# Electric linear actuators: one heavy, one small

**Who and why**
- Builders of farm, cleaning and food machinery buy from our dealers. They want to replace hydraulic cylinders and hand cranks on flaps, chutes and covers.
- We need two 24 V push-pull rod actuators, sold as one range.

**Performance**

| | Heavy | Small |
|---|---|---|
| Push and pull | 10,000 N | 750 N |
| Speed at that load | 6.3 mm/s | 19 mm/s |
| Stroke | 150 mm | 130 mm |
| Duty at full load | 1 min in 10 | 2 min in 10 |

- Hold the rated load with the supply off.
- 20,000 full cycles.
- A blocked rod must break nothing.

**Fit**
- Heavy: 12 mm pins through 25 mm thick eyes, both pins parallel. At most 380 mm between pins when retracted, and 165 x 90 mm in section. The host's linkage can take no twist.
- Small: 10 mm pins through the host's 6 mm lugs, both pins parallel. Existing frames fix 245 mm between pins retracted and 375 mm extended. Section at most 90 x 60 mm. The lugs can take 5 N m of twist.
- The pair together: at most 7 kg.

**Electrical**
- Heavy: at most 25 A. It takes "out" and "in" commands and reports its position.
- Small: the host reverses the supply.
- Both stop by themselves at the ends of the stroke.

**Environment and service**
- IP69K at rest. The small unit needs IP65 while moving.
- -20 to +65 °C.
- Dealers must reach the cable connections and any replaceable fuse with hand tools, without disturbing the drive.

**Business**
- 4,000 of each a year.
- Middle of the market: cost matters, but a leak or a field failure costs us a dealer.
- We machine, assemble and test in house. Regular suppliers cover sheet metal, forgings, castings, plastics, rubber, extrusions, gears, electronics, welding and finishing.

**Design reasoning**

**1. What the loads ask**

The heavy unit delivers 10,000 N x 6.3 mm/s = 63 W, the small one 750 N x 19 mm/s = 14 W. Force, holding and length are the hard part, not power. I size the heavy load path for 12,000 N, the force at which its current limit is set. On a strong supply the small motor can stall at an estimated 2,250 N, still to be tested, so its parts must bear that until the fuse opens.

**2. Holding without power: a sliding screw**

A ball screw would need only about 7 N m for 10,000 N (lead 4 mm, 90% efficiency). It also runs back under load, so the load would hang on a brake alone, which must work after washing and standing. I take trapezoidal screws in phosphor bronze nuts and pay in friction.

- Heavy, Tr 20 x 4: it locks above a friction of 0.07 (4 / (π x 18) x cos 15°).
- Small, Tr 12 x 3: it locks above 0.09.
- Steel on bronze has 0.1 or more at rest, so the margin is thin, above all on the small unit. A relay also shorts the heavy motor at rest; the small unit's host must do the same for its motor.

**3. Motor beside the screw**

An in-line motor gives a slimmer unit. It would add 125 mm to the heavy unit's 342 mm between pins, against a limit of 380. On the small unit it would add 57 mm to a fixed 245. Both motors therefore lie beside their screws, 72 mm and 37.6 mm from the axis.

**4. Gearing that fits the section**

- **Heavy.** At a friction of 0.17 the screw needs 10,000 N x 9 mm x 0.25 = 22.5 N m. The motor gives 0.8 N m at 3,000 rpm. Gears of 12:69 and 12:66 make 31.6:1, so 0.8 x 31.6 x 0.96 = 24.3 N m reaches the screw, at 6.3 mm/s. One stage would need a 380-tooth wheel, 304 mm across at module 0.8. The first stage is helical; all four gears are case-hardened 16MnCr5.
- **Small.** 10:58 and 12:31 make 15:1. 0.075 N m x 15 x 0.92 at 35% screw efficiency gives about 758 N, and 5,700 rpm gives 19 mm/s. The first stage drives a moulded nylon wheel on a brass pinion; its teeth carry 25 N at rated load and about 75 N at a stall, and their strength when hot has yet to be worked out for both.

**5. Keeping 10,000 N out of the castings**

Thrust could go into the gear housing, but then casting, gasket joint and screws would all work under load. Instead two 51202 thrust bearings stand either side of a steel ring that screws into the stainless rear mount. The path is eye, tube, nut, screw, bearing, ring, mount. In push it also passes the radial bearing's inner ring, the spacer and the output gear on the screw's journal; in pull, the locknut.

- Push tube, 30 x 2.5 mm, 304: 12,000 N over the 134 mm² left outside its M27 threads is 90 MPa.
- Rod eye at the pin bore: 12,000 / 346 mm² = 35 MPa.
- Buckling: if all 492 mm between pins were as slender as the screw's 15.5 mm core, it would buckle at 24 kN.
- Bearing life: with a rating of about 15.9 kN, (15.9 / 10)³ is 4 million turns. At 75 turns a cycle that is 53,000 cycles.

On the small unit one double-row angular contact bearing takes thrust both ways, between a shoulder in the gear carrier and a 3 mm steel retainer. The load goes on through the gear bridge to the rear adapter, with the shell's back wall clamped between them.

**6. Twist**

The heavy host can take no twist, so two nylon shoes on the nut run in a track. The track is the inside of an extruded 6063 profile. A die-cast track 213 mm long would lose 6 mm a side to a draft of 1.6°, and the shoes need parallel walls. The small host can take 5 N m and sees about 1 N m at rated load, so that rod has no guide. Its nut is a round cam, which works its end switches at any angle.

**7. Cases that survive washing**

- **Heavy:** two sawn profiles, for guide and motor, join a die-cast gear housing. At the profiles' ends, hollow dowels round the screws bottom in metal and leave 0.8 mm for each 1 mm gasket, so tightening cannot crush it. The gear cover's gasket has no such stop; its screws are drawn up until it is squeezed by a fifth. The rod passes a wiper and a U-cup whose lips face outward.
- **Small:** a die-cast shell and cover part along their whole length, so the gearbox is laid in and lifted out complete. A moulded silicone ring in a milled groove seals the seam, which seven screws close.
- Both cases breathe through membranes, so that cooling after a wash does not draw water past the seals.

**8. Wires near gears**

The heavy gear cover carries the socket, and its leads need slack for the cover to draw out 50 mm. That slack lies close to the motor pinion. A moulded guard closes the loop off, and the leads are tied to its legs. The plug behind the socket lies under that cover, which also carries an idler bearing, so a socket screwed into the wall would put it out of a dealer's reach. A flange on two M3 screws holds the socket instead. The plug, 13.4 x 8 mm, ends 30 mm behind the cover's face and passes the 20 mm hole, so the same 50 mm of slack brings it 20 mm clear. The three signal plugs on the relay board have 4, 5 and 6 poles, and the small unit's two plugs have 3 and 2, so none of these can be swapped. The relay board's two power plugs, swapped in service, could short the supply ahead of the fuse, so the motor's pair has its own coding: its key is on another side, and neither plug enters the other's header. The end switches' lead is soldered to their strip, because a plug there would lie inside the guide profile; its only plug is on the relay board. No cable moves with a rod.

**9. Making, at 4,000 a year**

- Die-cast A380: housings, covers, caps, gear carrier and bridge. The volume pays for dies. Walls get draft; joints and bearing seats are milled afterwards.
- Extruded 6063-T6: both profiles, with screw ports in the section, then sawn, tapped and anodised.
- Turned: tubes, eyes, nuts, screws and rings. Flats, slots and the screws' keyways are milled.
- Hobbed: all metal gears.
- Moulded: shoes, guard, hatch, rod collar, cluster wheel and the silicone gasket.
- Laser-cut steel plate: the small bearing's retainer.
- Etched and assembled: the three circuit boards.
- Die-cut NBR: the flat gaskets.
- Bought: motors, bearings, seals, switches, encoder, connectors, vents and fasteners.

**10. Assembly and service**

Heavy:
1. Build encoder, relay board and leads onto the motor. Press both bearings onto the idler shaft at the bench, so that no force passes through their balls.
2. Screw guide profile, motor and motor profile to the gear housing.
3. Slide in screw, nut, shoes and rod.
4. Lower output gear and idler together, in mesh, because the output gear lies between the idler's wheel and its rear bearing. Add thrust set, locknut and rear mount.
5. Fit and tie the cable guard. Close the gear cover, whose two long screws also hold the motor profile's outer side, then the end plate and front cap. Set the current limit against a load cell.

Small:
1. Build motor, gears and spindle into carrier and bridge, and lay them in the shell.
2. Fit adapter, collar, rod, clevis and board. Close cover and hatch.

For service, the heavy end plate comes off alone and bares plugs and fuse. Two screws free the heavy socket, which draws out with its plug. The small unit's hatch bares its cable plug.

**11. Check against the brief**

| Target | Verdict |
|---|---|
| 10,000 N at 6.3 mm/s | To be tested; by calculation 24.3 N m against 22.5 leaves 8% for the drag of shoes, wiper and seal, and above a friction of about 0.19 it falls short at rated current even without that drag. If the measured drag and friction take more, the motor must give more torque at 3,000 rpm |
| 750 N at 19 mm/s | Likely missed, to be tested; the calculated 758 N leaves only 1% for the drag of wiper and seals, and at the heavy screw's friction of 0.17 it would be about 725 N. The motor must give 0.085 N m at 5,700 rpm, for 725 x 0.085 / 0.075 = 822 N; whether the 72 N to spare covers the drag must be measured. It will draw more current and stall harder |
| Strokes 150 and 130 mm | Met by layout, between the end switches; the run-on after they trip has to be measured |
| Duty | To be tested; a minute at full load puts about 9.6 kJ into the heavy screw and nut, some 30 K |
| Holding, supply off | To be tested on both units, in push and pull; the small screw has the thinner margin |
| 20,000 cycles | Heavy thrust bearings met; all else to be tested |
| Blocked rod | To be tested; heavy cuts off after 0.3 s, small relies on fuse and thermal cut-out. The heavy limit holds the current, not the force: if the screw's friction falls from 0.17 to 0.1, 12,000 N become about 17,000 N, and the rotor's inertia adds to that. The load path must be worked out for both |
| Heavy between pins | Met, 342 of 380 mm |
| Small between pins | Met as drawn, 245 and 375 mm; run-on shifts both, and the buyer must say how much the frames allow |
| Sections | Met, 146 x 77 of 165 x 90 mm and 77 x 52 of 90 x 60 mm |
| Pins, eyes and lugs | Met: 12.2 mm bores in 25 mm eyes; 10.1 mm bores and 6.2 mm slots, each pair parallel. Not shown for the lugs' outline, which has to be asked of the buyer: the front slot leaves 7.5 mm beyond the pin's centre, the rear one 11 mm |
| Twist on the host | Small: met at rated load, about 1 of 5 N m, and by estimate at a stall, about 3; the stronger motor's stall has to be worked out. Heavy: to be tested; the shoes bear only after about 0.7° of play, and the linkage can take none. They must fit closer, picked by size for each profile because extrusions vary, so that they take the screw's torque before the loaded pins do, yet not jam when the nylon swells |
| Pair under 7 kg | 6.3 kg estimated, which leaves 0.7 kg for the brakes and the stronger small motor; to be weighed with them |
| Heavy under 25 A | Met, limited to 20 A |
| Commands, position, end stops | Met by layout; function to be tested. The Hall channels give steps, which the host must count from an end, and afresh after a loss of supply; whether it can is a question for the buyer |
| IP69K, IP65 moving | To be tested |
| -20 to +65 °C | Missed on the small unit: above about 45 °C its fuse no longer holds the full-load current, so load or duty must drop. A resettable fuse large enough for the stronger motor at 65 °C may never open at a stall, so an electronic cut-off must take its place; that it holds the one current and opens at the other must be tested. It must also conduct with the supply off, or the host's short, which helps to hold the rod, no longer reaches the motor. Heavy to be tested |
| Dealer access | Met for both host cables, the relay board's plugs and its fuse, and for the plug behind the heavy socket, which draws out 20 mm clear of the gear cover; the small unit's board plugs are bared by its case cover, which leaves the drive in the shell |
| Cost | Not costed; to be priced before release, with dies and brakes |

The weak spots are my own trade-offs. With no brake, a loaded unit on a shaking machine may creep, and a flap may come down on someone. Each motor needs a spring-applied brake that is released only while the motor is driven, strong enough to hold the load without the screw's friction; room for it has to be worked out in both units. The sealed cases give the motors no cooling air. The small rod must be pinned before it is driven, or it turns instead of moving.

The model that follows doesn't have the brakes, the closer shoes, the stronger small motor or its electronic cut-off yet. The brakes hold up even trial units on a host; the rest hold up the sale.

design.py (build123d, millimetres) builds the pieces and their assembly, and ends with product, the parts list, where each made piece names the folder of its shop programs. Its other words: bodies: what moves as one, the first standing still; joins: how the copies of a body hold; joints: a tree, each at 0 in the pose drawn; couples: gears, screws, belts and cables; followers: pushed along until they touch; cables: drawn only; order: each copy with the way it comes from, and how far; show: about six seconds of the product at work; stands: false if it is held, hung or bolted down; mounted: what a wall, door or bench holds; part_of: the larger machine; yearly: how many are made in a year; spec: the ratings, loads, sizes and flows of such a product; drives: what moves each axis; tools: tool points with their payload. Part 1 of 4:

FILE: design.py
"""Two electric rod actuators: a heavy one of 10,000 N and a small one of 750 N.

Pieces on a rod's line are built along Z, which points from the rod's end to the rear mount; X runs across
and Y points down. Names that end in _Z are stations on that line, measured from the unit's front face.
"""
import functools
from math import acos, asin, atan, copysign, cos, degrees, pi, radians, sin, tan

from build123d import *


# ---------------------------------------------------------------- both units
UNIT_SPACING = 240
DRAFT_OUT, DRAFT_IN, DRAFT_BOSS = 1.2, 1.6, 3
GASKET, GASKET_GAP = 1, 0.8  # flat gaskets are squeezed by a fifth
LEAD_IN, STOCK = 0.5, 0.4  # STOCK: what a casting has on a face that is milled flat
PCB = 1.6
SWITCH_L, SWITCH_W, SWITCH_H = 12.8, 5.8, 6.5
PLUNGER_D, PLUNGER_OUT, PLUNGER_TRAVEL, PLUNGER_OFF, CAM_SHORT = 2.4, 2.2, 2.1, 3.8, 1.2
CLEAR = {3: 3.4, 4: 4.5, 5: 5.5, 6: 6.6}
SUNK_HEAD = {3: 6.72, 4: 8.96, 6: 13.44}  # ISO 10642
BONDED_SEAL = {3: (3.05, 6.35, 1.2), 4: (4.5, 7, 1), 6: (6.7, 11, 1)}  # bore, outside, thickness
PITCH = {3: 0.5, 4: 0.7, 5: 0.8, 6: 1}
COUNTERBORE = {3: 7.2, 4: 8, 6: 11}  # DIN 974; the M3 one takes a bonded seal
SLEEVE, SLEEVE_IN, SLEEVE_PLAY = {4: (4.2, 6, 8), 6: (6.2, 8, 10)}, 2, 0.1  # hollow dowels: bore, outside, length; their seats in the castings
# connectors: a header's width, depth and height, and its height with the plug in
POWER, SIGNAL, SMALL_POWER, HARNESS, SHROUD = (13, 12, 7, 13), (8.2, 4.2, 4, 7.3), (6.7, 4.4, 9.9, 17.6), (15, 9.6, 7, 28), 0.8
SIGNAL_POLES, ENCODER_POLES, HOST_POLES, SIGNAL_PITCH = 4, 5, 6, 1.25  # JST GH: each lead to the relay board has a pole count of its own
ENCODER_SIGNAL, HOST_SIGNAL = [(SIGNAL[0] + (poles - SIGNAL_POLES) * SIGNAL_PITCH, *SIGNAL[1:]) for poles in (ENCODER_POLES, HOST_POLES)]
FLANK = 15  # ISO 2904 trapezoidal threads

# ---------------------------------------------------------------- heavy unit
HEAVY_HEIGHT, HEAVY_FRONT = 38.5, -2
STROKE, POSE = 150, 140
MOTOR_X, IDLER_X = -72, -39

GUIDE_W, GUIDE_H, GUIDE_FLAT, GUIDE_HOLLOW, GUIDE_WALL = 66, 46, 24, 0.6, 2.5
GUIDE_PORTS = [(x, y) for x in (-23, 23) for y in (-17, 17)]
GUIDE_LOBE, GUIDE_Z, GUIDE_L, GUIDE_TAP = 6, 8, 213, 24
TRACK_W, CHANNEL_H, CHANNEL_X = 35, 18, 30
STRIP_X, STRIP_W, STRIP_L = -25.1, 20, 212
CAP_T, CAP_SEAT, CAP_SPIGOT_D, CAP_L = GUIDE_Z - GASKET_GAP, 2.8, 40, 23
WIPER_D, WIPER_L, LIP_D, SEAL_L, BUSH_D, BUSH_L = 37, 4, 31, 5, 36, 12
LIP_Z = WIPER_L + SEAL_L + BUSH_L

CAN_W, CAN_WALL, CAN_LOBE, CAN_PORT, CAN_CORNER = 66, 2, 5.5, 26, 13.5
CAN_PORTS = [(x, y) for x in (-CAN_PORT, CAN_PORT) for y in (-CAN_PORT, CAN_PORT)]
CAN_Z, CAN_L, CAN_TAP = 67, 134, 18
PLATE_Z, PLATE_WALL, PLATE_SEAT, PLATE_SEAT_D = 58, 3, 2.8, 8.4
PLATE_T = CAN_Z - GASKET_GAP - PLATE_Z
RELAY_BOARD_W, RELAY_BOARD_CORNER, RELAY_BOARD_FLAT, RELAY_BOARD_LIFT = 58, 17.5, -22, 15
RELAY_BOARD_HOLES = [(x, y) for x in (-16, 16) for y in (-18, 18)]
SUPPLY_PLUG, MOTOR_PLUG, PLUG_PITCH, FLAG_H = (-11, -7), (-11, 7), 6, 9.5
TAB_LEGS, TAB_LEG_D = [(x, s * PLUG_PITCH / 2) for s in (-1, 1) for x in (-2.5, 2.5)], 1.5  # of a power header's two tabs
HOST_PLUG, SWITCH_PLUG, ENCODER_PLUG, STRIP_PLUG = (-6, 18), (6, 18), (4, -25.3), (175, 4)
SUPPLY_WAYS, HOST_WAY, SWITCH_WAY, ENCODER_WAY = [(-26.9, 16), (-28.6, 12.4)], (-27.7, -15.5), (27.7, -15.5), (15.5, 27.7)  # beside the motor
SUPPLY_LEAD_D, HOST_LEAD_D = 3, 2.5
WINDOW, WINDOW_W = [(MOTOR_X - 25.3, y) for y in (-13.3, 13.3)], 10  # passes the harness with its plug
STRIP_WAY, STRIP_WAY_D, TRENCH, TRENCH_W, TRENCH_DEPTH = (-23.5, -6), 8, [(-33, -16.7), (-43, -16.7)], 8, 6.5  # pass the switch lead with its plug

RIM_Z, RIM_W, ROOM_DRAFT = 265, 3.2, 1.9
ROUND_R, BRIDGE_H, BOX_W, BOX_R, BOX_DRAFT = 38.5, 65, 71, 8, 0.8
EARS, EAR_R = [(28.5, -28), (28.5, 28)], 5.5
BODY_DEPTH, EAR_DEPTH, PAD_H, BLEND = 28, 33, 52.5, 4
PAD_DEPTH = RIM_Z - (GUIDE_Z + GUIDE_L + GASKET_GAP)
BOX_DEPTH = RIM_Z - (CAN_Z + CAN_L + GASKET_GAP)
ROOM_DEPTH, MOTOR_ROOM_DEPTH, PAD_ROOM_DEPTH, MOTOR_FACE_DEPTH, GUIDE_SEAT_DEPTH, WHEEL_ROOM_D = 25, 32, 39, 36, 37, 59
COVER_TAPS = EARS + [(-62, -29.5), (-62, 29.5)]
LONG_SCREWS = [(MOTOR_X + x, y) for x, y in CAN_PORTS if x < 0]
SHORT_SCREWS = [(MOTOR_X + x, y) for x, y in CAN_PORTS if x > 0]
TIE_CORES, SCREW_FLOOR_DEPTH = [(x - 0.7, y + copysign(0.7, y)) for x, y in LONG_SCREWS], BOX_DEPTH - 5
DOWELS, DOWEL_D, DOWEL_L, DOWEL_IN = [(-78, -31), (-78, 31)], 4, 12, 6
COVER_TAP_DEPTH, SCREW_HOLE_D = 14, 27.5
COVER_Z = RIM_Z + GASKET_GAP
FLANGE_T, COVER_H, COVER_BOX_H, COVER_EAR_H, COVER_WALL, COVER_SEAT = 3, 12.5, 22, 20.5, 3, 12
CONE_R, CONE_TOP_R, CONE_Z = 28, 25, 305
SOCKET_AT, SOCKET_D, SOCKET_L, VENT_AT, VENT_D, PORT_PITCH, PORT_T = (-87, 0), 20, 9, (-62, -12), 12, 1.5, 6
SOCKET_FLANGE, SOCKET_SCREWS, SOCKET_TAP, SOCKET_BOSS = 3, [(SOCKET_AT[0], y) for y in (-16, 16)], 5.5, 9

ROD_D, TUBE_WALL, TUBE_L, TUBE_THREAD, TUBE_PITCH, TUBE_THREAD_L = 30, 2.5, 197, 27, 1.5, 18  # wall and thread
BUSH_BORE = ROD_D + 0.25  # leaves room for the nylon to swell
EYE_L, EYE_FLATS, EYE_FLAT_L, EYE_RAMP, EYE_BORE, EYE_PIN, STUB_L = 26, 25, 22, 2.5, 12.2, 13, 16
DENT_D, DENT_DEPTH = 3.5, 0.6
SEAM_Z = -8 - POSE  # run in, the staking dent stops short of the wiper's lip
NUT_D, NUT_L, NUT_STUB, NUT_FLATS, SHOE_L, CAM_RAMP, CAM_RISE = 36, 22, 22, 30, 16, 4, 2.4
LOCK_RING_D, LOCK_RING_L, LOCK_RING_FLATS, LOCK_RING_GAP = 31.5, 5, 30, 3
NUT_Z = SEAM_Z + TUBE_L + LOCK_RING_L + LOCK_RING_GAP
PEG_D, PEG_L, SHOE_PLAY = 12, 2.5, 0.2
SCREW_D, LEAD, SCREW_Z, THREAD_L, RELIEF_L = 20, 4, 23, 195, 6
JOURNAL_D, BEARING_Z, BEARING_D, BEARING_L, SCREW_END_Z, SPACER_D = 15, 228, 32, 9, 300.2, 19
TIP_L, TIP_PILOT_D, TIP_PILOT_L, TIP_TAP = 8, 12, 3, 14
GEAR_Z, GEAR_L, KEY, KEY_L, KEY_DEPTH = 250, 12, 5, 12, 3
THRUST_D, THRUST_L, THRUST_BORE, THRUST_WASHER, WEB_L, LOCKNUT_L = 32, 12, 17, 3.4, 5, 8.6
THRUST_Z = GEAR_Z + GEAR_L
WEB_Z = THRUST_Z + THRUST_L
LOCKNUT_Z = WEB_Z + WEB_L + THRUST_L
LOCK_THREAD_END = LOCKNUT_Z - 1.2 - SCREW_Z
RING_Z, RING_L, RING_FLANGE, RING_PILOT_D, RING_PILOT_L, RING_THREAD, RING_PITCH, SPANNER_D = 269, 17, 4, 38.5, 2, 38, 1.5, 2.5
CUP_D, CUP_BORE, CUP_Z, CUP_FLOOR_Z, CUP_END_Z, MOUNT_END_Z = 45, 25.5, RING_Z + RING_FLANGE, 301, 301, 334
CUP_THREAD_L, CUP_RELIEF, CUP_GROOVE_Z, CUP_GROOVE_W, CUP_GROOVE_D, CUP_TAP = 14, 3, 278, 2.7, 41.8, 7.5
MOUNT_SCREWS = [(19 * cos(radians(a)), 19 * sin(radians(a))) for a in (45, 135, 225, 315)]

MOTOR_D, MOTOR_L, MOTOR_PILOT, MOTOR_Z = 59, 125, 25, RIM_Z - MOTOR_FACE_DEPTH
MOTOR_END_Z = MOTOR_Z - MOTOR_L
MOTOR_SCREWS = [(20 * cos(radians(a)), 20 * sin(radians(a))) for a in (45, 135, 225, 315)]
PINION_Z, PINION_L, PINION_BORE = 239.5, 10.5, 5
IDLER_Z, IDLER_JOURNAL, IDLER_BEARING_D, IDLER_BEARING_L, IDLER_SEAT, IDLER_RELIEF_D = 233.5, 8, 19, 6, 9, 15
WHEEL_Z, WHEEL_L, IDLER_TEETH_L, IDLER_REAR_Z = 241, 7.5, 15, 266.5
# module, teeth, shift, helix, backlash
PINION = dict(module=0.8, teeth=12, shift=0.3, helix=11, backlash=0.05)
WHEEL = dict(module=0.8, teeth=69, shift=-0.3, helix=-11, backlash=0.05)
IDLER = dict(module=1, teeth=12, shift=0.3, helix=0, backlash=0.05)
OUTPUT = dict(module=1, teeth=66, shift=-0.3, helix=0, backlash=0.05)
PRESS, PINION_PRESS, DOWEL_PRESS, INNER_PRESS = 0.02, 0.014, 0.01, 0.006  # interference of gears and pins, the hardened pinion, dowels, inner rings
FLOAT = 0.5  # behind an outer ring that must take no thrust, however far the cover's gasket is squeezed
GUARD_Z, GUARD_WALL, GUARD_DRAFT, GUARD_R, GUARD_EDGE, GUARD_PLAY = PINION_Z + PINION_L + 2, 2, 0.6, 0.8, 0.6, 0.4
GUARD_SCREWS, GUARD_POST_R, GUARD_TAP = [(MOTOR_X, y) for y in (-18.5, 18.5)], 3, 9
GUARD_X, BAY_W, HOOD_R, SKIRT_X, SKIRT_W = -96, 26, 10.5, DOWELS[0][0], 50.5
FENCE_X, FENCE_W, FENCE_GAP, FENCE_NOTCH = -53, 61, 1, 13
TIE_LEGS, TIE_LEG_D = [(-25.1, 12.9), (-25.3, -13.3)], 4  # from the motor's axis, against the supply leads and the host lead
STRAP_W, STRAP_T, STRAP_HEAD = 2.5, 1, (4.5, 4, 4.5)  # a cable tie

# ---------------------------------------------------------------- small unit
SMALL_HEIGHT, SMALL_STROKE, INSTALL_L = 26.5, 130, 245
CASE_L, CASE_H, CASE_LEFT, CASE_RIGHT, NOSE_RIGHT, SLANT_L, CASE_R, SEAM_H = 204, 52, -17, 60, 31, 69, 4, 9
CASE_WALL, NOSE_WALL, BACK_WALL = 2.5, 5, 4
AXIS_H = SMALL_HEIGHT - SEAM_H
LUGS, LUG_H, LUG_X = [(-12, 70), (-12, 135)], 6.5, -13.6  # the left wall's bosses, cut back where the nut passes
NOSE_SCREWS = [(-12, 7.5), (26.5, 7.5)]
CASE_SCREWS = [*NOSE_SCREWS, (55, 71), (55, 199), (-12, 199), *LUGS]
BOARD_SCREWS = [(17.5, 32), (17.5, 84)]
BOSS_R, CASE_TAP, CASE_SEAT, TONGUE_PLAY = 3.2, 7.5, 3, 0.25
GROOVE_INSET, GROOVE_W, GROOVE_DEPTH, SEAL_W, SEAL_H = 1.8, 2, 2.2, 1.4, 2.8
SADDLE_Y, SADDLE_T, NOSE_SPOT, BACK_SPOT = 14, 2.5, 0.7, CASE_L - 0.7
HATCH_X, HATCH_Y, HATCH_T, HATCH_GAP = 27, 28, 2.7, 0.4
HATCH_SCREWS = [(37, 56), (49, 182)]
NOTCH_Y, NOTCH_W = 103.5, 8
WELL_AT, WELL_W, WELL_L, WELL_TOP, WELL_ROOF = (41.5, 93.5), 25, 29, 31, 4
SMALL_SOCKET_AT, WELL_SOCKET, SMALL_SOCKET_L, SMALL_SOCKET_HEAD = (41.5, 97), 16, 6, 2.5
MEMBRANE_AT, MEMBRANE_D, MEMBRANE_T, MEMBRANE_SUNK, BREATHER_D = (41.5, 126), 12, 0.3, 0.8, 4

SMALL_ROD_D, SMALL_TUBE_WALL, SMALL_TUBE_L, SMALL_THREAD, SMALL_PITCH = 20, 1.5, 154.5, 18, 1  # wall and thread
CLEVIS_L, CLEVIS_PIN, CLEVIS_BORE, SLOT_W, SLOT_L, CLEVIS_STUB, CLEVIS_CHAMFER = 24, 13.5, 10.1, 6.2, 21, 7, 1.5
SMALL_SEAM_Z = -3 - SMALL_STROKE
COLLAR_D, COLLAR_FLANGE_D, COLLAR_FLANGE, COLLAR_L, COLLAR_BORE, BARB = 25, 27, 2, 19, 20.2, 0.5
COLLAR_WIPER_D, COLLAR_WIPER_L, WIPER_BEAD, COLLAR_GROOVE_D, SLIT_W, SLIT_L = 23, 2.5, 0.2, 23.2, 3.6, 11
SMALL_NUT_D, SMALL_NUT_L, SMALL_SPIGOT, SMALL_RAMP, SMALL_RISE = 26, 7.5, 10, 3.5, 2.2
SMALL_NUT_Z = SMALL_SEAM_Z + SMALL_TUBE_L
SPANNER_HOLES, SPANNER_DEPTH = [(-8.6, 0), (8.6, 0)], 3  # hold the nut while the rod is screwed on
SPINDLE_D, SMALL_LEAD, SPINDLE_Z, SPINDLE_THREAD_L, SPINDLE_RELIEF, STOP_L = 12, 3, 10, 146.5, 4.5, 3.5
SMALL_JOURNAL, SMALL_BEARING_Z, SMALL_BEARING_D, SMALL_BEARING_L, BEARING_RELIEF_D = 8, 163.5, 22, 11, 18
SMALL_GEAR_Z, SMALL_HUB, SMALL_GEAR_L, SMALL_GEAR_SEAT = SMALL_BEARING_Z + SMALL_BEARING_L, 2, 10.5, 7.3
SMALL_KEY, SMALL_KEY_L, SMALL_KEY_DEPTH, SPINDLE_TAP = 2, 6, 1.2, 10
SMALL_MOTOR_X, CLUSTER_X, SMALL_MOTOR_D, SMALL_MOTOR_L, SMALL_MOTOR_PILOT = 37.6, 17.2, 36, 57, 13
SMALL_MOTOR_SCREWS = [(SMALL_MOTOR_X, -12.5), (SMALL_MOTOR_X, 12.5)]
CARRIER_Z, CARRIER_T, BRIDGE_Z, BRIDGE_T, RETAINER_T = 173, 3, 191.5, 3, 3
POSTS, POST_R = [(0, -17.5), (0, 17.5), (50, 0)], 3
RETAINER_W, RETAINER_H, RETAINER_SCREWS = 24.6, 33.6, [(x, y) for x in (-8, 8) for y in (-12.5, 12.5)]
CLUSTER_PIN, CLUSTER_PIN_L, CLUSTER_Z, CLUSTER_TEETH_L, CLUSTER_SEAT, CLUSTER_WHEEL_L = 3, 22, CARRIER_Z + CARRIER_T + 0.2, 9.5, 7, 5.5
SMALL_SHAFT, SMALL_PINION_Z, SMALL_PINION_L = 3.17, 183.2, 8
ADAPTER_STUB_D, ADAPTER_STUB_Z, ADAPTER_GROOVE_Z, ADAPTER_GROOVE_D, ADAPTER_SEAT_Z, BACK_SCREW_X = 10, 198.2, 200.5, 7.6, 216.5, 41
CLOCK_PIN_X, CLOCK_PIN_D, CLOCK_PIN_L, CLOCK_PIN_OUT = 7.5, 3, 8, 2
REAR_PIN_Z = SMALL_SEAM_Z + SMALL_STROKE - CLEVIS_L + CLEVIS_PIN + INSTALL_L
ADAPTER_END_Z = REAR_PIN_Z + 10
SMALL_PINION = dict(module=0.6, teeth=10, shift=0.4, helix=0, backlash=0.04)
CLUSTER_WHEEL = dict(module=0.6, teeth=58, shift=-0.4, helix=0, backlash=0.1)
CLUSTER_PINION = dict(module=0.8, teeth=12, shift=0.3, helix=0, backlash=0.05)
SPINDLE_GEAR = dict(module=0.8, teeth=31, shift=-0.3, helix=0, backlash=0.05)
BOARD_TOP = 6.3 - SEAM_H
BOARD_OUTLINE = [(-6, 19), (24, 19), (24, 92), (12, 92), (12, 162.2), (-6, 162.2)]
BOARD_CORNER, SMALL_SUPPLY_PLUG, SMALL_MOTOR_PLUG, SMALL_PLUG_PITCH = 1, (19, 47), (19, 65), 3
# The supply's plug has a third, empty pole, so that it can't enter the motor's header
SMALL_SUPPLY = (SMALL_POWER[0] + SMALL_PLUG_PITCH, *SMALL_POWER[1:])
SMALL_SUPPLY_AT = (SMALL_SUPPLY_PLUG[0], SMALL_SUPPLY_PLUG[1] - SMALL_PLUG_PITCH / 2)

# A switch trips at 0.8, just before the stroke ends and CAM_SHORT short of the ramp's top. The cam's land presses it 1.5,
# which outlasts 0.3 of play and 0.2 of the switch's scatter, and the rod has 1.5 mm or more to run on before it meets anything.
SWITCH_OUT_Z = NUT_Z - (STROKE - POSE) + CAM_RAMP - CAM_SHORT
SWITCH_IN_Z = NUT_Z + POSE + NUT_L - CAM_RAMP + CAM_SHORT
SMALL_SWITCH_OUT_Z = SMALL_NUT_Z + SMALL_RAMP - CAM_SHORT
SMALL_SWITCH_IN_Z = SMALL_NUT_Z + SMALL_STROKE + SMALL_NUT_L - SMALL_RAMP + CAM_SHORT
CAM_ANGLE, CAM_GAP = atan(SMALL_RISE / SMALL_RAMP), AXIS_H - SMALL_NUT_D / 2 - BOARD_TOP - SWITCH_H
PLUNGER_PRESSED = PLUNGER_OUT - CAM_GAP - CAM_SHORT * tan(CAM_ANGLE) + PLUNGER_D / 2 * (1 / cos(CAM_ANGLE) - 1)

UP = (Align.CENTER, Align.CENTER, Align.MIN)
DOWN = (Align.CENTER, Align.CENTER, Align.MAX)


# ---------------------------------------------------------------- shared features
def half_section(*points):
    """The half section of a round piece, from (radius, z) corners."""
    with BuildSketch(Plane.XZ) as section:
        Polygon(*points, align=None)
    return section.sketch


def disc(r, x=0, y=0):
    with BuildSketch() as sketch:
        with Locations((x, y)):
            Circle(r)
    return sketch.sketch


def drafted(outline, z0, z1, draft, edge=0):
    """A prism on outline from z0 to z1 that narrows by draft; edge rounds its far end."""
    way = 1 if z1 > z0 else -1
    face = outline.face().moved(Location((0, 0, z0)))
    with BuildPart() as prism:
        extrude(face, amount=abs(z1 - z0), dir=(0, 0, way))
        sides = prism.faces().filter_by(lambda f: abs(f.normal_at().Z) < 0.5)
        add(prism.solid().draft(sides, Plane((0, 0, z0), z_dir=(0, 0, way)), draft), mode=Mode.REPLACE)
        if edge:
            fillet(prism.faces().sort_by(Axis.Z)[-1 if way > 0 else 0].edges(), edge)
    return prism.part


def bore(d, depth, chamfer=0, point=False):
    """A hole down from z = 0, with a lead-in at its mouth and, if blind and drilled, the drill's point."""
    r = d / 2
    mouth = [(r + chamfer, 0), (r, -chamfer)] if chamfer else [(r, 0)]
    with BuildPart() as hole:
        revolve(half_section((0, 0), *mouth, (r, -depth), (0, -depth - point * r * tan(radians(20)))), Axis.Z)
    return hole.part


def drill_depth(size, depth):
    return depth + 2 * PITCH[size]


def tapped(size, depth):
    """A blind tapped hole down from z = 0: the thread at its major diameter over the core hole."""
    r, core, deep = size / 2, (size - PITCH[size]) / 2, drill_depth(size, depth)
    with BuildPart() as hole:
        revolve(half_section((0, 0), (r, 0), (r, -depth), (core, -depth), (core, -deep), (0, -deep - core * tan(radians(20)))), Axis.Z)
    return hole.part


def sleeve_depth(size):
    """How deep a hollow dowel stands in a profile. It bottoms there and in the casting, and so sets the gasket's gap."""
    return SLEEVE[size][2] - SLEEVE_IN - GASKET_GAP


def sleeve_seat(size):
    return bore(SLEEVE[size][1] + SLEEVE_PLAY, SLEEVE_IN, 0.3)


def on_top(points, z):
    return [Location((x, y, z)) for x, y in points]


def from_below(points, z):
    return [Location((x, y, z), (180, 0, 0)) for x, y in points]


def pitch_radius(gear):
    return gear["module"] * gear["teeth"] / 2 / cos(radians(gear["helix"]))


def tip_radius(gear):
    return pitch_radius(gear) + gear["module"] * (1 + gear["shift"])


def twist(gear, length):
    return degrees(length * tan(radians(gear["helix"])) / pitch_radius(gear))


def gear_outline(gear):
    """Involute teeth of 20 degrees, one of them on +X."""
    m, teeth, pitch_r, tip = gear["module"], gear["teeth"], pitch_radius(gear), tip_radius(gear)
    pressure = atan(tan(radians(20)) / cos(radians(gear["helix"])))
    base, root = pitch_r * cos(pressure), tip - 2.25 * m
    half = (pi / 2 + 2 * gear["shift"] * tan(radians(20)) - gear["backlash"] / m) / teeth + tan(pressure) - pressure
    foot = max(base, root)
    flank = [(r, half - tan(acos(base / r)) + acos(base / r)) for r in (foot + (tip - foot) * (k / 5) ** 1.5 for k in range(6))]
    polar = lambda r, a: (r * cos(a), r * sin(a))
    edges = []
    for k in range(teeth):
        mid, step, wide = 2 * pi * k / teeth, 2 * pi / teeth, flank[0][1]
        for side in (-1, 1):
            edges.append(Edge.make_spline([Vector(polar(r, mid + side * a)) for r, a in flank]))
            if foot > root:
                edges.append(Edge.make_line(polar(root, mid + side * wide), polar(foot, mid + side * wide)))
        edges.append(Edge.make_three_point_arc(*(polar(tip, mid + side * flank[-1][1]) for side in (-1, 0, 1))))
        edges.append(Edge.make_three_point_arc(*(polar(root, mid + a) for a in (wide, step / 2, step - wide))))
    return Face(Wire(edges))


def teeth_of(gear, z0, length):
    outline = gear_outline(gear).moved(Location((0, 0, z0)))
    if gear["helix"]:
        return Solid.extrude_linear_with_rotation(outline, (0, 0, z0), (0, 0, length), twist(gear, length))
    return Solid.extrude(outline, (0, 0, length))


def groove_width(d, lead, r, inside):
    """The width at radius r of a trapezoidal thread's groove, with its share of the flank play."""
    above = r - (d - lead / 2) / 2
    return lead / 2 + (0.15 if inside else 0.05) + 2 * tan(radians(FLANK)) * (-above if inside else above)


def groove_root(d, lead, inside):
    return d / 2 + 0.25 if inside else (d - lead) / 2 - 0.25


def thread_groove(d, lead, inside=False):
    """One turn of a right-hand trapezoidal groove, which starts on +X at z = 0."""
    root, mouth = groove_root(d, lead, inside), (d - lead) / 2 - 0.3 if inside else d / 2 + 0.3
    a, b = (groove_width(d, lead, r, inside) / 2 for r in (root, mouth))
    with BuildPart() as groove:
        with BuildLine() as path:
            Helix(lead, lead, d / 2)
        sweep(half_section((root, -a), (mouth, -b), (mouth, b), (root, a)), path=path.line, is_frenet=True)
    return groove.part


def tube_section(d, wall, length, thread, front, rear):
    """A push tube with a thread in each end."""
    r, i, t, c = d / 2, d / 2 - wall, thread / 2, 0.3
    return [(t, 0), (r - c, 0), (r, c), (r, length - c), (r - c, length), (t, length), (t, length - rear), (i, length - rear), (i, front), (t, front)]


def stub(thread, pitch, z, length, way):
    """The outline of a threaded stub from its shoulder at z, with relief and lead-in."""
    r, neck = thread / 2, thread / 2 - 0.75 * pitch
    return [(neck, z), (neck, z + way * 1.5 * pitch), (r, z + way * 1.5 * pitch), (r, z + way * (length - 0.75 * pitch)), (neck, z + way * length)]


# ---------------------------------------------------------------- heavy unit: profiles, caps and gaskets
def guide_outline(hollow=GUIDE_HOLLOW):
    px, py = GUIDE_PORTS[-1]
    with BuildSketch() as outline:
        Rectangle(2 * px, GUIDE_H)
        with Locations(*GUIDE_PORTS):
            Circle(GUIDE_LOBE)
        Rectangle(GUIDE_W, GUIDE_FLAT)
        if hollow:
            r = ((GUIDE_FLAT / 2) ** 2 + hollow**2) / (2 * hollow)
            with GridLocations(GUIDE_W + 2 * (r - hollow), 0, 2, 1):
                Circle(r, mode=Mode.SUBTRACT)
        fillet(outline.vertices().filter_by(lambda v: abs(abs(v.Y) - GUIDE_FLAT / 2) < 0.01), 0.8)
    return outline.sketch


def guide_room(height=GUIDE_H - 2 * GUIDE_WALL, channel=CHANNEL_X, slots=True):
    """The track of the guide shoes, and a channel each side with slots for the switch strip."""
    x, y, c = TRACK_W / 2, height / 2, CHANNEL_H / 2
    quarter = [(channel, c), (x + 4.5, c), (x, c + 4.5), (x, y)]
    half = quarter + [(-u, v) for u, v in reversed(quarter)]
    with BuildSketch() as room:
        Polygon(*half, *[(-u, -v) for u, v in half], align=None)
        fillet(room.vertices(), 0.8)
        if slots:
            with GridLocations(2 * (PCB / 2 - STRIP_X), 0, 2, 1):
                RectangleRounded(PCB + 0.4, STRIP_W + 0.5, 0.4)
    return room.sketch


def make_guide_profile():
    with BuildPart() as part:
        with BuildSketch():
            add(guide_outline())
            add(guide_room(), mode=Mode.SUBTRACT)
            with Locations(*GUIDE_PORTS):
                Circle((6 - PITCH[6]) / 2, mode=Mode.SUBTRACT)
        extrude(amount=GUIDE_L)
        with Locations(*on_top(GUIDE_PORTS, GUIDE_L), *from_below(GUIDE_PORTS, 0)):
            Hole(3, GUIDE_TAP)
            add(bore(SLEEVE[6][1], sleeve_depth(6), 0.3), mode=Mode.SUBTRACT)
    return part.part


def octagon(width, corner):
    with BuildSketch() as outline:
        Rectangle(width, width)
        chamfer(outline.vertices(), corner)
    return outline.sketch


def can_outline():
    with BuildSketch() as outline:
        add(octagon(CAN_W, CAN_CORNER))
        fillet(outline.vertices(), 4)
        with Locations(*CAN_PORTS):
            Circle(CAN_LOBE)
        fillet(outline.vertices().filter_by(lambda v: CAN_W / 2 - CAN_CORNER + 1.5 < min(abs(v.X), abs(v.Y)) < CAN_PORT - 1), 0.8)
    return outline.sketch


def can_room(wall=CAN_WALL, boss=4.3, blend=1):
    with BuildSketch() as room:
        add(octagon(CAN_W - 2 * wall, CAN_CORNER - 1.2))
        with Locations(*CAN_PORTS):
            Circle(boss, mode=Mode.SUBTRACT)
        fillet(room.vertices(), blend)
    return room.sketch


def make_motor_profile():
    with BuildPart() as part:
        with BuildSketch():
            add(can_outline())
            add(can_room(), mode=Mode.SUBTRACT)
            with Locations(*CAN_PORTS):
                Circle((4 - PITCH[4]) / 2, mode=Mode.SUBTRACT)
        extrude(amount=CAN_L)
        with Locations(*on_top(CAN_PORTS, CAN_L), *from_below(CAN_PORTS, 0)):
            Hole(2, CAN_TAP)
            add(bore(SLEEVE[4][1], sleeve_depth(4), 0.3), mode=Mode.SUBTRACT)
    return part.part


def guide_gasket_outline():
    with BuildSketch() as outline:
        add(guide_outline())
        add(guide_room(GUIDE_H - 6.1, CHANNEL_X - 0.7, slots=False), mode=Mode.SUBTRACT)
        with Locations(*GUIDE_PORTS):
            Circle(SLEEVE[6][1] / 2, mode=Mode.SUBTRACT)
    return outline.sketch


def motor_gasket_outline():
    with BuildSketch() as outline:
        add(can_outline())
        add(octagon(CAN_W - 6.1, CAN_CORNER - 0.9), mode=Mode.SUBTRACT)
        with Locations(*CAN_PORTS):
            Circle(CAN_LOBE - 0.1)
            Circle(SLEEVE[4][1] / 2, mode=Mode.SUBTRACT)
    return outline.sketch


def make_guide_gasket():
    with BuildPart() as part:
        extrude(guide_gasket_outline(), GASKET)
    return part.part


def make_motor_gasket():
    with BuildPart() as part:
        extrude(motor_gasket_outline(), GASKET)
    return part.part


# Bush, seal and wiper go in from the front, and a lip keeps the bush from walking in with the rod.
CAP_BORE = [(WIPER_D / 2 + 0.3, 0), (WIPER_D / 2, 0.3), (WIPER_D / 2, WIPER_L), (BUSH_D / 2 + 0.3, WIPER_L), (BUSH_D / 2, WIPER_L + 0.3), (BUSH_D / 2, LIP_Z),
            (LIP_D / 2, LIP_Z), (LIP_D / 2, CAP_L - LEAD_IN), (LIP_D / 2 + LEAD_IN, CAP_L)]


def make_front_cap(machined=True):
    px, py = GUIDE_PORTS[-1]
    with BuildPart() as part:
        add(drafted(guide_outline(hollow=0), CAP_T, 0, 2, 0.5))
        if not machined:
            extrude(part.faces().sort_by(Axis.Z)[-1], STOCK)
        add(drafted(disc(CAP_SPIGOT_D / 2), CAP_T, CAP_L, DRAFT_OUT))
        with Locations(*GUIDE_PORTS):  # each screw's seat is open to the corner
            add(drafted(disc(GUIDE_LOBE + 0.6), -1, CAP_SEAT, DRAFT_BOSS), mode=Mode.SUBTRACT)
        with BuildSketch(mode=Mode.PRIVATE) as pocket:
            RectangleRounded(7, CHANNEL_H - 2, 2)
        with GridLocations(2 * (px + 2.5), 0, 2, 1):
            add(drafted(pocket.sketch, CAP_T + STOCK, 3, 4), mode=Mode.SUBTRACT)
        with Locations(*[(s * x, y) for s in (-1, 1) for x, y in ((25, -7), (22.5, 0), (25, 7), (12.5, -18), (12.5, 18))]):
            Cylinder(2, 0.2, align=UP, mode=Mode.SUBTRACT)  # ejector pads
        if machined:
            revolve(half_section((0, 0), *CAP_BORE, (0, CAP_L)), Axis.Z, mode=Mode.SUBTRACT)
            with Locations(*on_top(GUIDE_PORTS, CAP_T)):
                Hole(CLEAR[6] / 2, CAP_T)
                add(sleeve_seat(6), mode=Mode.SUBTRACT)
        else:
            add(drafted(disc(BUSH_D / 2 - 0.2), 0, LIP_Z - 0.3, 2.1), mode=Mode.SUBTRACT)
    return part.part


def make_motor_end_plate(machined=True):
    with BuildPart() as part:
        add(drafted(can_outline(), PLATE_T, 0, 2, 0.5))
        if not machined:
            extrude(part.faces().sort_by(Axis.Z)[-1], STOCK)
        add(drafted(can_room(3, 6.5, 1.5), PLATE_T + STOCK, PLATE_WALL, 4, 0.8), mode=Mode.SUBTRACT)
        if machined:
            with Locations(*from_below(CAN_PORTS, 0)):
                add(bore(PLATE_SEAT_D, PLATE_SEAT), mode=Mode.SUBTRACT)
            with Locations(*on_top(CAN_PORTS, PLATE_T)):
                Hole(CLEAR[4] / 2, PLATE_T)
                add(sleeve_seat(4), mode=Mode.SUBTRACT)
        else:
            with Locations(*CAN_PORTS):
                add(drafted(disc(PLATE_SEAT_D / 2 - 0.3), 0, PLATE_SEAT - STOCK, 5), mode=Mode.SUBTRACT)
    return part.part


# ---------------------------------------------------------------- heavy unit: gear housing, with z = 0 at its joint
def box_outline(inset=0):
    with BuildSketch() as outline:
        with Locations((MOTOR_X, 0)):
            RectangleRounded(BOX_W - 2 * inset, BOX_W - 2 * inset, BOX_R - inset)
    return outline.sketch


def round_outline(inset=0, ears=True):
    """Round about the screw, with a bridge that ends inside the motor's box; one flat arc joins the ears."""
    ex, ey = EARS[1]
    side_r = ((ROUND_R + 0.2 - ex) ** 2 + ey**2 - EAR_R**2) / (2 * (ROUND_R + 0.2 - ex - EAR_R))
    lean = asin(ey / (side_r - EAR_R))
    r, ear = ROUND_R - inset, EAR_R - inset
    with BuildSketch() as outline:
        if ears:
            with BuildLine():
                side = ThreePointArc((ex + ear * cos(lean), -ey - ear * sin(lean)), (r + 0.2, 0), (ex + ear * cos(lean), ey + ear * sin(lean)))
                upper = RadiusArc(side @ 1, (ex, ey + ear), -ear)
                lower = RadiusArc((ex, -ey - ear), side @ 0, -ear)
                Polyline(upper @ 1, (0, ey + ear), (0, -ey - ear), lower @ 0)
            make_face()
        Circle(r)
        Rectangle(46, BRIDGE_H - 2 * inset, align=(Align.MAX, Align.CENTER))
        fillet(outline.vertices().filter_by(lambda v: -30 < v.X < ex - 2 and abs(v.Y) > 25), 6)
    return outline.sketch


def housing_room(motor_only=False, boss=3.8):
    """The gear room at the joint, less the bosses of the cover's screws and dowels."""
    with BuildSketch() as room:
        add(box_outline(RIM_W))
        if not motor_only:
            add(round_outline(RIM_W, ears=boss < EAR_R - 1))
        for (x, y), r in [(p, boss) for p in COVER_TAPS] + [(p, 3.8) for p in DOWELS]:
            with Locations((x, y)):
                Circle(r, mode=Mode.SUBTRACT)
        for x, y in LONG_SCREWS:
            with Locations((x - 5, y * (1 + 5 / CAN_PORT))):
                RectangleRounded(20.6, 20.6, 5.3, mode=Mode.SUBTRACT)
        fillet(sharp_corners(room), 1.8)
    return room.sketch


def sharp_corners(sketch):
    """The vertices at which an outline kinks."""
    edges = sketch.edges()
    corners = []
    for v in sketch.vertices():
        ways = [e.tangent_at(k) for e in edges for k in (0, 1) if (e.position_at(k) - Vector(v)).length < 1e-4]
        if ways[0].cross(ways[1]).length > 0.01:
            corners.append(v)
    return corners


def make_cover_gasket():
    with BuildPart() as part:
        extrude(cover_gasket_outline(), GASKET)
    return part.part


def cover_gasket_outline():
    with BuildSketch() as outline:
        add(box_outline())
        add(round_outline())
        add(housing_room(), mode=Mode.SUBTRACT)
        with Locations(*COVER_TAPS, *LONG_SCREWS):
            Circle(2.1, mode=Mode.SUBTRACT)
        with Locations(*DOWELS):
            Circle(DOWEL_D / 2 - 0.02, mode=Mode.SUBTRACT)
    return outline.sketch


def seat_core(r, x):
    """What of a disc about the idler lies beyond x: it lightens the foot of a bearing's boss."""
    with BuildSketch() as core:
        add(disc(r, IDLER_X))
        split(bisect_by=Plane.YZ.offset(x), keep=Keep.TOP if x > IDLER_X else Keep.BOTTOM)
        fillet(sharp_corners(core), 1.1)
    return core.sketch

def make_gear_housing(machined=True):
    with BuildSketch() as pad:
        add(round_outline())
        Rectangle(100, PAD_H, mode=Mode.INTERSECT)
        fillet(sharp_corners(pad), 2.5)
    with BuildSketch() as pad_room:
        add(round_outline(RIM_W + 1))
        with Locations((-34, 0)):
            Rectangle(100, PAD_H - 6.6, align=(Align.MIN, Align.CENTER), mode=Mode.INTERSECT)
        fillet(sharp_corners(pad_room), 3)
    with BuildSketch() as motor_room:
        add(housing_room(motor_only=True))
        offset(amount=-ROOM_DEPTH * tan(radians(DRAFT_IN)) - 0.2)
        with Locations((IDLER_X + 2, 0)):
            RectangleRounded(18, PAD_H - 8, 3)
    with BuildSketch() as side:
        add(round_outline())
        split(bisect_by=Plane.YZ.offset(EARS[0][0] - EAR_R))
        fillet(sharp_corners(side), 3)
    with BuildPart() as ramps:  # the ears' fronts run down onto the pad
        add(drafted(side.sketch, 0, 1 - PAD_DEPTH, DRAFT_OUT))
        with BuildSketch(Plane.YZ):
            half = [(BRIDGE_H / 2 + 1, 0), (BRIDGE_H / 2 + 1, 2 - EAR_DEPTH), (PAD_H / 2 - 1.5, 1 - PAD_DEPTH)]
            Polygon(*[(-y, z) for y, z in half], *reversed(half), align=None)
        extrude(amount=ROUND_R + 1, mode=Mode.INTERSECT)
    stock = 0 if machined else STOCK
    with BuildPart() as part:
        add(drafted(round_outline(), 0, -BODY_DEPTH, DRAFT_OUT, 1))
        add(drafted(pad.sketch, 0, -PAD_DEPTH - stock, DRAFT_OUT))
        with BuildSketch(Plane.YZ.offset(EARS[0][0])):  # the blend between the body's front and the pad
            with Locations((0, -BODY_DEPTH)):
                Rectangle(2 * (PAD_H / 2 + BLEND - 0.8), BLEND - 0.5, align=(Align.CENTER, Align.MAX))
            with Locations(*[(s * (PAD_H / 2 + BLEND - 0.8), -BODY_DEPTH - BLEND - 0.1) for s in (-1, 1)]):
                Circle(BLEND, mode=Mode.SUBTRACT)
        extrude(amount=IDLER_X - 3 - EARS[0][0])
        add([ramps.part, drafted(box_outline(), 0, -BOX_DEPTH - stock, BOX_DRAFT)])
        add(drafted(housing_room(), 0, -ROOM_DEPTH, ROOM_DRAFT), mode=Mode.SUBTRACT)
        add(drafted(motor_room.sketch, -ROOM_DEPTH + 0.5, -MOTOR_ROOM_DEPTH, DRAFT_BOSS), mode=Mode.SUBTRACT)
        add(drafted(pad_room.sketch, -ROOM_DEPTH + 0.5, -PAD_ROOM_DEPTH, 2.5, 0.6), mode=Mode.SUBTRACT)
        add(drafted(disc(BEARING_D / 2 + 4), -PAD_ROOM_DEPTH, BEARING_Z + BEARING_L + 0.5 - RIM_Z, DRAFT_BOSS))
        add(drafted(disc(IDLER_BEARING_D / 2 + 3.5, IDLER_X), -PAD_ROOM_DEPTH, -ROOM_DEPTH, DRAFT_BOSS))
        add(drafted(seat_core(IDLER_RELIEF_D / 2 + 0.5, IDLER_X + 2.5), -ROOM_DEPTH - 4, -PAD_ROOM_DEPTH, DRAFT_BOSS), mode=Mode.SUBTRACT)
        with Locations(*GUIDE_PORTS):
            add(drafted(disc(COUNTERBORE[6] / 2), -PAD_ROOM_DEPTH, STOCK - GUIDE_SEAT_DEPTH, 5))
        with Locations(*GUARD_SCREWS):  # posts for the cable guard
            add(drafted(disc(GUARD_POST_R), GUARD_Z - RIM_Z, -MOTOR_ROOM_DEPTH, -ROOM_DRAFT))
        fillet(part.edges(Select.LAST).group_by(Axis.Z)[0], GUARD_R)
        with Locations((MOTOR_X, 0)):
            add(drafted(can_room(1.8, 6, 1.5), -BOX_DEPTH - STOCK, -MOTOR_FACE_DEPTH, 1.9), mode=Mode.SUBTRACT)
        with Locations(*[(x, y - copysign(1.2, y)) for x, y in COVER_TAPS if x < 0]):  # cores in the feet of the cover's bosses
            add(drafted(disc(1.8), -MOTOR_FACE_DEPTH - 0.1, -ROOM_DEPTH, DRAFT_IN), mode=Mode.SUBTRACT)
        with Locations(*TIE_CORES):
            add(drafted(disc(4.5), 0, -SCREW_FLOOR_DEPTH, DRAFT_OUT), mode=Mode.SUBTRACT)
        with Locations(*SHORT_SCREWS):
            add(drafted(disc(4.5), -ROOM_DEPTH + 0.5, STOCK - SCREW_FLOOR_DEPTH, DRAFT_OUT), mode=Mode.SUBTRACT)
        if machined:
            with Locations((0, 0, BEARING_Z + BEARING_L + 0.5 - RIM_Z)):
                add(bore(BEARING_D, BEARING_L + 0.5 + FLOAT, LEAD_IN), mode=Mode.SUBTRACT)
                Hole(SCREW_HOLE_D / 2, PAD_DEPTH)
            with Locations((IDLER_X, 0)):
                add(bore(WHEEL_ROOM_D, ROOM_DEPTH - 0.5), mode=Mode.SUBTRACT)
            with Locations((IDLER_X, 0, -ROOM_DEPTH)):
                add(bore(IDLER_BEARING_D, RIM_Z - ROOM_DEPTH - IDLER_Z, LEAD_IN), mode=Mode.SUBTRACT)
                add(bore(IDLER_RELIEF_D, RIM_Z - ROOM_DEPTH - IDLER_Z + 1), mode=Mode.SUBTRACT)
            for points, d in (([(0, 0)], MOTOR_PILOT), (MOTOR_SCREWS, CLEAR[5]), (CAN_PORTS, CLEAR[4])):
                with Locations(*[(MOTOR_X + x, y, 0) for x, y in points]):
                    add(bore(d, BOX_DEPTH if points is CAN_PORTS else MOTOR_FACE_DEPTH), mode=Mode.SUBTRACT)
            for points, d, depth in ((GUIDE_PORTS, CLEAR[6], PAD_DEPTH), (GUIDE_PORTS, COUNTERBORE[6], GUIDE_SEAT_DEPTH), (SHORT_SCREWS, COUNTERBORE[4], SCREW_FLOOR_DEPTH), ([STRIP_WAY], STRIP_WAY_D, PAD_DEPTH)):
                with Locations(*points):
                    add(bore(d, depth), mode=Mode.SUBTRACT)
            for points, depth, size in ((GUIDE_PORTS, PAD_DEPTH, 6), (LONG_SCREWS + SHORT_SCREWS, BOX_DEPTH, 4)):
                with Locations(*from_below(points, -depth)):
                    add(sleeve_seat(size), mode=Mode.SUBTRACT)
            for ends, width, depth in ((TRENCH, TRENCH_W, TRENCH_DEPTH), (WINDOW, WINDOW_W, MOTOR_FACE_DEPTH - MOTOR_ROOM_DEPTH)):
                with BuildSketch(Plane.XY.offset(-MOTOR_ROOM_DEPTH)):  # the switch lead lies in the trench, 8 mm under the idler wheel
                    SlotCenterPoint((Vector(ends[0]) + Vector(ends[1])) / 2, ends[0], width)
                extrude(amount=-depth, mode=Mode.SUBTRACT)
            with Locations(*COVER_TAPS):
                add(tapped(4, COVER_TAP_DEPTH), mode=Mode.SUBTRACT)
            with Locations(*on_top(GUARD_SCREWS, GUARD_Z - RIM_Z)):
                add(tapped(3, GUARD_TAP), mode=Mode.SUBTRACT)
            with Locations(*DOWELS):
                add(bore(DOWEL_D - DOWEL_PRESS, DOWEL_IN + 1.5, point=True), mode=Mode.SUBTRACT)
        else:
            add(drafted(disc(BEARING_D / 2 - 0.3), BEARING_Z + BEARING_L + 0.5 - RIM_Z, BEARING_Z - FLOAT + 0.4 - RIM_Z, DRAFT_BOSS), mode=Mode.SUBTRACT)
            add(drafted(disc(IDLER_BEARING_D / 2 - 0.3, IDLER_X), -ROOM_DEPTH, IDLER_Z + 0.4 - RIM_Z, 4.5), mode=Mode.SUBTRACT)
            extrude(part.faces().group_by(Axis.Z)[-1], STOCK)
    return part.part


def make_gear_cover(machined=True):
    cone, floor = CONE_Z - COVER_Z, CUP_END_Z - COVER_Z
    idler_seat = IDLER_REAR_Z + IDLER_BEARING_L + FLOAT - COVER_Z
    with BuildSketch() as box_room:
        add(housing_room(motor_only=True, boss=5.2))
        offset(amount=-(COVER_H - COVER_WALL) * tan(radians(DRAFT_BOSS)) - 0.2)
    with BuildPart() as part:
        add(drafted(box_outline(), 0, COVER_BOX_H, DRAFT_OUT, 1.2))
        add(drafted(round_outline(), 0, FLANGE_T, DRAFT_BOSS))
        add(drafted(round_outline(0.3, ears=False), 0, COVER_H, DRAFT_BOSS, 1.5))
        for x, y in EARS:  # each ear stands on a web that runs out on the round wall
            add(drafted(disc(EAR_R - 0.2, x, y), 0, COVER_EAR_H, DRAFT_OUT, 0.6))
            with BuildSketch(mode=Mode.PRIVATE) as web:
                Polygon(*[(x + 4.8, y * 0.97), (x - 9, y * 1.17), (x - 4, y * 0.7), (x + 7.5, y * 0.55)][:: 1 if y > 0 else -1], align=None)
            add(drafted(web.sketch, FLANGE_T, COVER_H - 1, 16))
        for x, y in LONG_SCREWS:
            add(drafted(disc(EAR_R + 2, x, y), COVER_BOX_H - 2, COVER_BOX_H + 1.5, DRAFT_BOSS, 0.6))
        revolve(half_section((0, COVER_H), (CONE_R, COVER_H), (CONE_TOP_R, cone - 0.8), (CONE_TOP_R - 0.8, cone), (0, cone)), Axis.Z)
        add(drafted(housing_room(boss=5.2), 0, COVER_H - COVER_WALL, DRAFT_BOSS), mode=Mode.SUBTRACT)
        add(drafted(box_room.sketch, COVER_H - COVER_WALL - 0.5, COVER_BOX_H - COVER_WALL, DRAFT_BOSS), mode=Mode.SUBTRACT)
        with BuildPart(mode=Mode.PRIVATE) as boss:
            add(drafted(disc(IDLER_BEARING_D / 2 + 3.7, IDLER_X), COVER_BOX_H - COVER_WALL, 0, DRAFT_BOSS))
            with Locations((IDLER_X + 1, 0, COVER_H - 1)):
                Box(30, 30, 30, align=(Align.MIN, Align.CENTER, Align.MIN), mode=Mode.SUBTRACT)
        add(boss.part)
        add(drafted(seat_core(IDLER_RELIEF_D / 2 + 0.5, IDLER_X - 1), 4, COVER_BOX_H - COVER_WALL, DRAFT_BOSS), mode=Mode.SUBTRACT)
        with Locations(*TIE_CORES):
            add(drafted(disc(4.5), 0, COVER_SEAT - 4, 4), mode=Mode.SUBTRACT)
        with Locations(*COVER_TAPS):
            add(drafted(disc(2.7), 0, COVER_SEAT - 4, DRAFT_BOSS), mode=Mode.SUBTRACT)
        for (x, y), d in ((SOCKET_AT, SOCKET_D), (VENT_AT, VENT_D)):
            add(drafted(disc(d / 2 + 3, x, y), COVER_BOX_H - COVER_WALL, COVER_BOX_H - PORT_T, 5))
        for x, y in SOCKET_SCREWS:
            add(drafted(disc(4, x, y), COVER_BOX_H - COVER_WALL, COVER_BOX_H - SOCKET_BOSS, DRAFT_BOSS))
        with Locations(*COVER_TAPS, *LONG_SCREWS):
            add(drafted(disc(COUNTERBORE[4] / 2 - 0.25), COVER_BOX_H + 1.5, COVER_SEAT + STOCK, DRAFT_BOSS), mode=Mode.SUBTRACT)
        if machined:
            with Locations(*from_below([(0, 0)], COVER_H - COVER_WALL)):
                add(bore(CUP_D + 0.05, floor - COVER_H + COVER_WALL, 1), mode=Mode.SUBTRACT)
            with Locations(*from_below([(IDLER_X, 0)], 0)):
                add(bore(IDLER_BEARING_D, idler_seat, LEAD_IN), mode=Mode.SUBTRACT)
                add(bore(IDLER_RELIEF_D, idler_seat + 1), mode=Mode.SUBTRACT)
            with Locations(*on_top(COVER_TAPS + LONG_SCREWS, COVER_SEAT)):
                Cylinder(COUNTERBORE[4] / 2, COVER_BOX_H, align=UP, mode=Mode.SUBTRACT)
            for points, d in (([(0, 0)], ROD_D + 0.4), (MOUNT_SCREWS + COVER_TAPS + LONG_SCREWS, CLEAR[4]), ([SOCKET_AT], SOCKET_D), ([VENT_AT], VENT_D)):
                with Locations(*from_below(points, 0)):
                    add(bore(d, cone), mode=Mode.SUBTRACT)
            with Locations(*from_below(DOWELS, 0)):
                add(bore(DOWEL_D + 0.05, DOWEL_IN + 1, point=True), mode=Mode.SUBTRACT)
            with Locations(*on_top(SOCKET_SCREWS, COVER_BOX_H)):
                add(tapped(3, SOCKET_TAP), mode=Mode.SUBTRACT)
        else:
            add(drafted(disc(CUP_D / 2 - 0.3), COVER_H - COVER_WALL, floor - 0.4, 1.9), mode=Mode.SUBTRACT)
            add(drafted(disc(IDLER_BEARING_D / 2 - 0.3, IDLER_X), 0, idler_seat - 0.4, 4.5), mode=Mode.SUBTRACT)
            extrude(part.faces().group_by(Axis.Z)[0], STOCK)
    return part.part


def make_cable_guard():
    """Walls the harness off from the gears: a skirt beside the pinion, a floor behind pinion and wheel, and a fence up to the cover's roof.

    The housing's bosses locate it, and z = 0 lies on the two posts. The leads come up through its bay and are tied to its legs.
    """
    foot, top = RIM_Z - MOTOR_ROOM_DEPTH + GUARD_PLAY - GUARD_Z, COVER_Z + COVER_BOX_H - COVER_WALL - FENCE_GAP - GUARD_Z
    with BuildSketch() as room:
        add(housing_room(motor_only=True))
        offset(amount=-(RIM_Z - GUARD_Z) * tan(radians(ROOM_DRAFT)) - GUARD_PLAY)
    with BuildSketch() as floor:
        with Locations((GUARD_X, 0)):
            Rectangle(FENCE_X + GUARD_WALL - GUARD_X, BOX_W, align=(Align.MIN, Align.CENTER))
        with Locations((MOTOR_X - HOOD_R - GUARD_WALL / 2, 0)):
            Rectangle(BOX_W, BAY_W, align=(Align.MAX, Align.CENTER), mode=Mode.SUBTRACT)
        with Locations((MOTOR_X, 0)), Locations(*TIE_LEGS):
            Circle(TIE_LEG_D / 2)
            Rectangle(SKIRT_X - GUARD_X, TIE_LEG_D, align=(Align.MIN, Align.CENTER))
        fillet(sharp_corners(floor), GUARD_R)
    with BuildSketch() as skirt:
        add(disc(HOOD_R, MOTOR_X))
        split(bisect_by=Plane.YZ.offset(SKIRT_X), keep=Keep.BOTTOM)
        with Locations((SKIRT_X, 0)):
            Rectangle(GUARD_WALL, SKIRT_W)
        add(disc(HOOD_R - GUARD_WALL, MOTOR_X), mode=Mode.SUBTRACT)
        fillet(sharp_corners(skirt), GUARD_R + 0.1)
    with BuildSketch() as fence:
        with Locations((FENCE_X, 0)):
            RectangleRounded(GUARD_WALL, FENCE_W, GUARD_R, align=(Align.MAX, Align.CENTER))
    with BuildSketch() as notch:  # for the vent's boss
        with Locations((FENCE_X, VENT_AT[1])):
            Rectangle(FENCE_NOTCH, FENCE_NOTCH)
    with BuildPart() as part:
        add(drafted(floor.sketch, 0, GUARD_WALL, DRAFT_OUT, GUARD_EDGE))
        add(drafted(fence.sketch, GUARD_WALL, top, GUARD_DRAFT))
        fillet(part.faces().filter_by(Plane.XY).sort_by(Axis.Z)[1].inner_wires()[0].edges(), GUARD_R)
        add(drafted(notch.sketch, top, top - PORT_T + COVER_WALL, DRAFT_BOSS), mode=Mode.SUBTRACT)
        add(drafted(room.sketch, 0, top, GUARD_DRAFT), mode=Mode.INTERSECT)
        add(drafted(skirt.sketch, 0, foot, GUARD_DRAFT))
        fillet(part.faces().filter_by(Plane.XY).sort_by(Axis.Z)[1].inner_wires()[0].edges(), GUARD_R)
        with Locations((MOTOR_X, 0)), Locations(*TIE_LEGS):
            add(drafted(disc(TIE_LEG_D / 2), 0, foot, GUARD_DRAFT))
        with Locations(*GUARD_SCREWS):
            add(drafted(disc(CLEAR[3] / 2), 0, GUARD_WALL, -GUARD_DRAFT), mode=Mode.SUBTRACT)
    return part.part


# ---------------------------------------------------------------- heavy unit: rod, screw and gears
TUBE = tube_section(ROD_D, TUBE_WALL, TUBE_L, TUBE_THREAD, TUBE_THREAD_L, TUBE_THREAD_L)
EYE = [(0, -EYE_L), (ROD_D / 2 - 1, -EYE_L), (ROD_D / 2, 1 - EYE_L), (ROD_D / 2, -0.3), (ROD_D / 2 - 0.3, 0), *stub(TUBE_THREAD, TUBE_PITCH, 0, STUB_L, 1), (0, STUB_L)]


def dent():
    """Half of it is a notch in the eye; once the eye is home, the tube's end is staked beside it."""
    with BuildPart() as mark:
        with Locations(Location((ROD_D / 2 + 1, 0, 0), (0, 90, 0))):
            add(bore(DENT_D, 1 + DENT_DEPTH))
    return mark.part


def flats(end, way):
    """What the two flats of a pin eye take off a rod that ends at end."""
    y, z = EYE_FLATS / 2, end + way * EYE_FLAT_L
    with BuildPart() as waste:
        with BuildSketch(Plane.YZ):
            for s in (-1, 1):
                Polygon(*[(s * y, end), (s * y, z), (s * (y + EYE_RAMP), z + way * EYE_RAMP), (s * (y + EYE_RAMP), end)][:: -s * way], align=None)
        extrude(amount=ROD_D / 2, both=True)
    return waste.part


def pin_bore(z):
    r, y = EYE_BORE / 2, EYE_FLATS / 2
    with BuildPart() as hole:
        with BuildSketch(Plane.XY.offset(z)):
            Polygon((0, -y), (r + LEAD_IN, -y), (r, LEAD_IN - y), (r, y - LEAD_IN), (r + LEAD_IN, y), (0, y), align=None)
        revolve(axis=Axis((0, 0, z), (0, 1, 0)))
    return hole.part


def make_push_tube(staked=True):
    with BuildPart() as part:
        revolve(half_section(*TUBE), Axis.Z)
        if staked:  # the wall gives way into the relief of the eye's thread
            with Locations(Location((TUBE_THREAD / 2 - DENT_DEPTH, 0, 0), (0, 90, 0))):
                Cylinder(DENT_D / 2, 1, align=UP)
            split(bisect_by=Plane.XY)
            add(dent(), mode=Mode.SUBTRACT)
    return part.part


def make_rod_eye():
    with BuildPart() as part:
        revolve(half_section(*EYE), Axis.Z)
        add([flats(-EYE_L, 1), pin_bore(EYE_PIN - EYE_L), dent()], mode=Mode.SUBTRACT)
    return part.part


CUP_L, MOUNT_L, CUP_DEPTH = CUP_END_Z - CUP_Z, MOUNT_END_Z - CUP_Z, CUP_FLOOR_Z - CUP_Z
MOUNT_OUTSIDE = [(CUP_D / 2 - LEAD_IN, 0), (CUP_D / 2, LEAD_IN), (CUP_D / 2, CUP_L - 1), (CUP_D / 2 - 1, CUP_L), (ROD_D / 2, CUP_L), (ROD_D / 2, MOUNT_L - 1), (ROD_D / 2 - 1, MOUNT_L)]
CUP_PILOT_R, CUP_RELIEF_R, CUP_STEP_R, CUP_STEP = RING_PILOT_D / 2, RING_THREAD / 2 + 0.2, THRUST_D / 2 + 0.5, LOCKNUT_Z + 0.6 - CUP_Z
MOUNT_INSIDE = [(CUP_PILOT_R + 0.3, 0), (CUP_PILOT_R, 0.3), (CUP_PILOT_R, RING_PILOT_L + 0.5), (RING_THREAD / 2, RING_PILOT_L + 0.5), (RING_THREAD / 2, CUP_THREAD_L), (CUP_RELIEF_R, CUP_THREAD_L),
                (CUP_RELIEF_R, CUP_THREAD_L + CUP_RELIEF), (CUP_STEP_R, CUP_THREAD_L + CUP_RELIEF), (CUP_STEP_R, CUP_STEP), (CUP_BORE / 2, CUP_STEP), (CUP_BORE / 2, CUP_DEPTH)]


def ring_groove(d, z, width):
    with BuildPart() as groove:
        revolve(half_section((d / 2, z), (d, z), (d, z + width), (d / 2, z + width)), Axis.Z)
    return groove.part
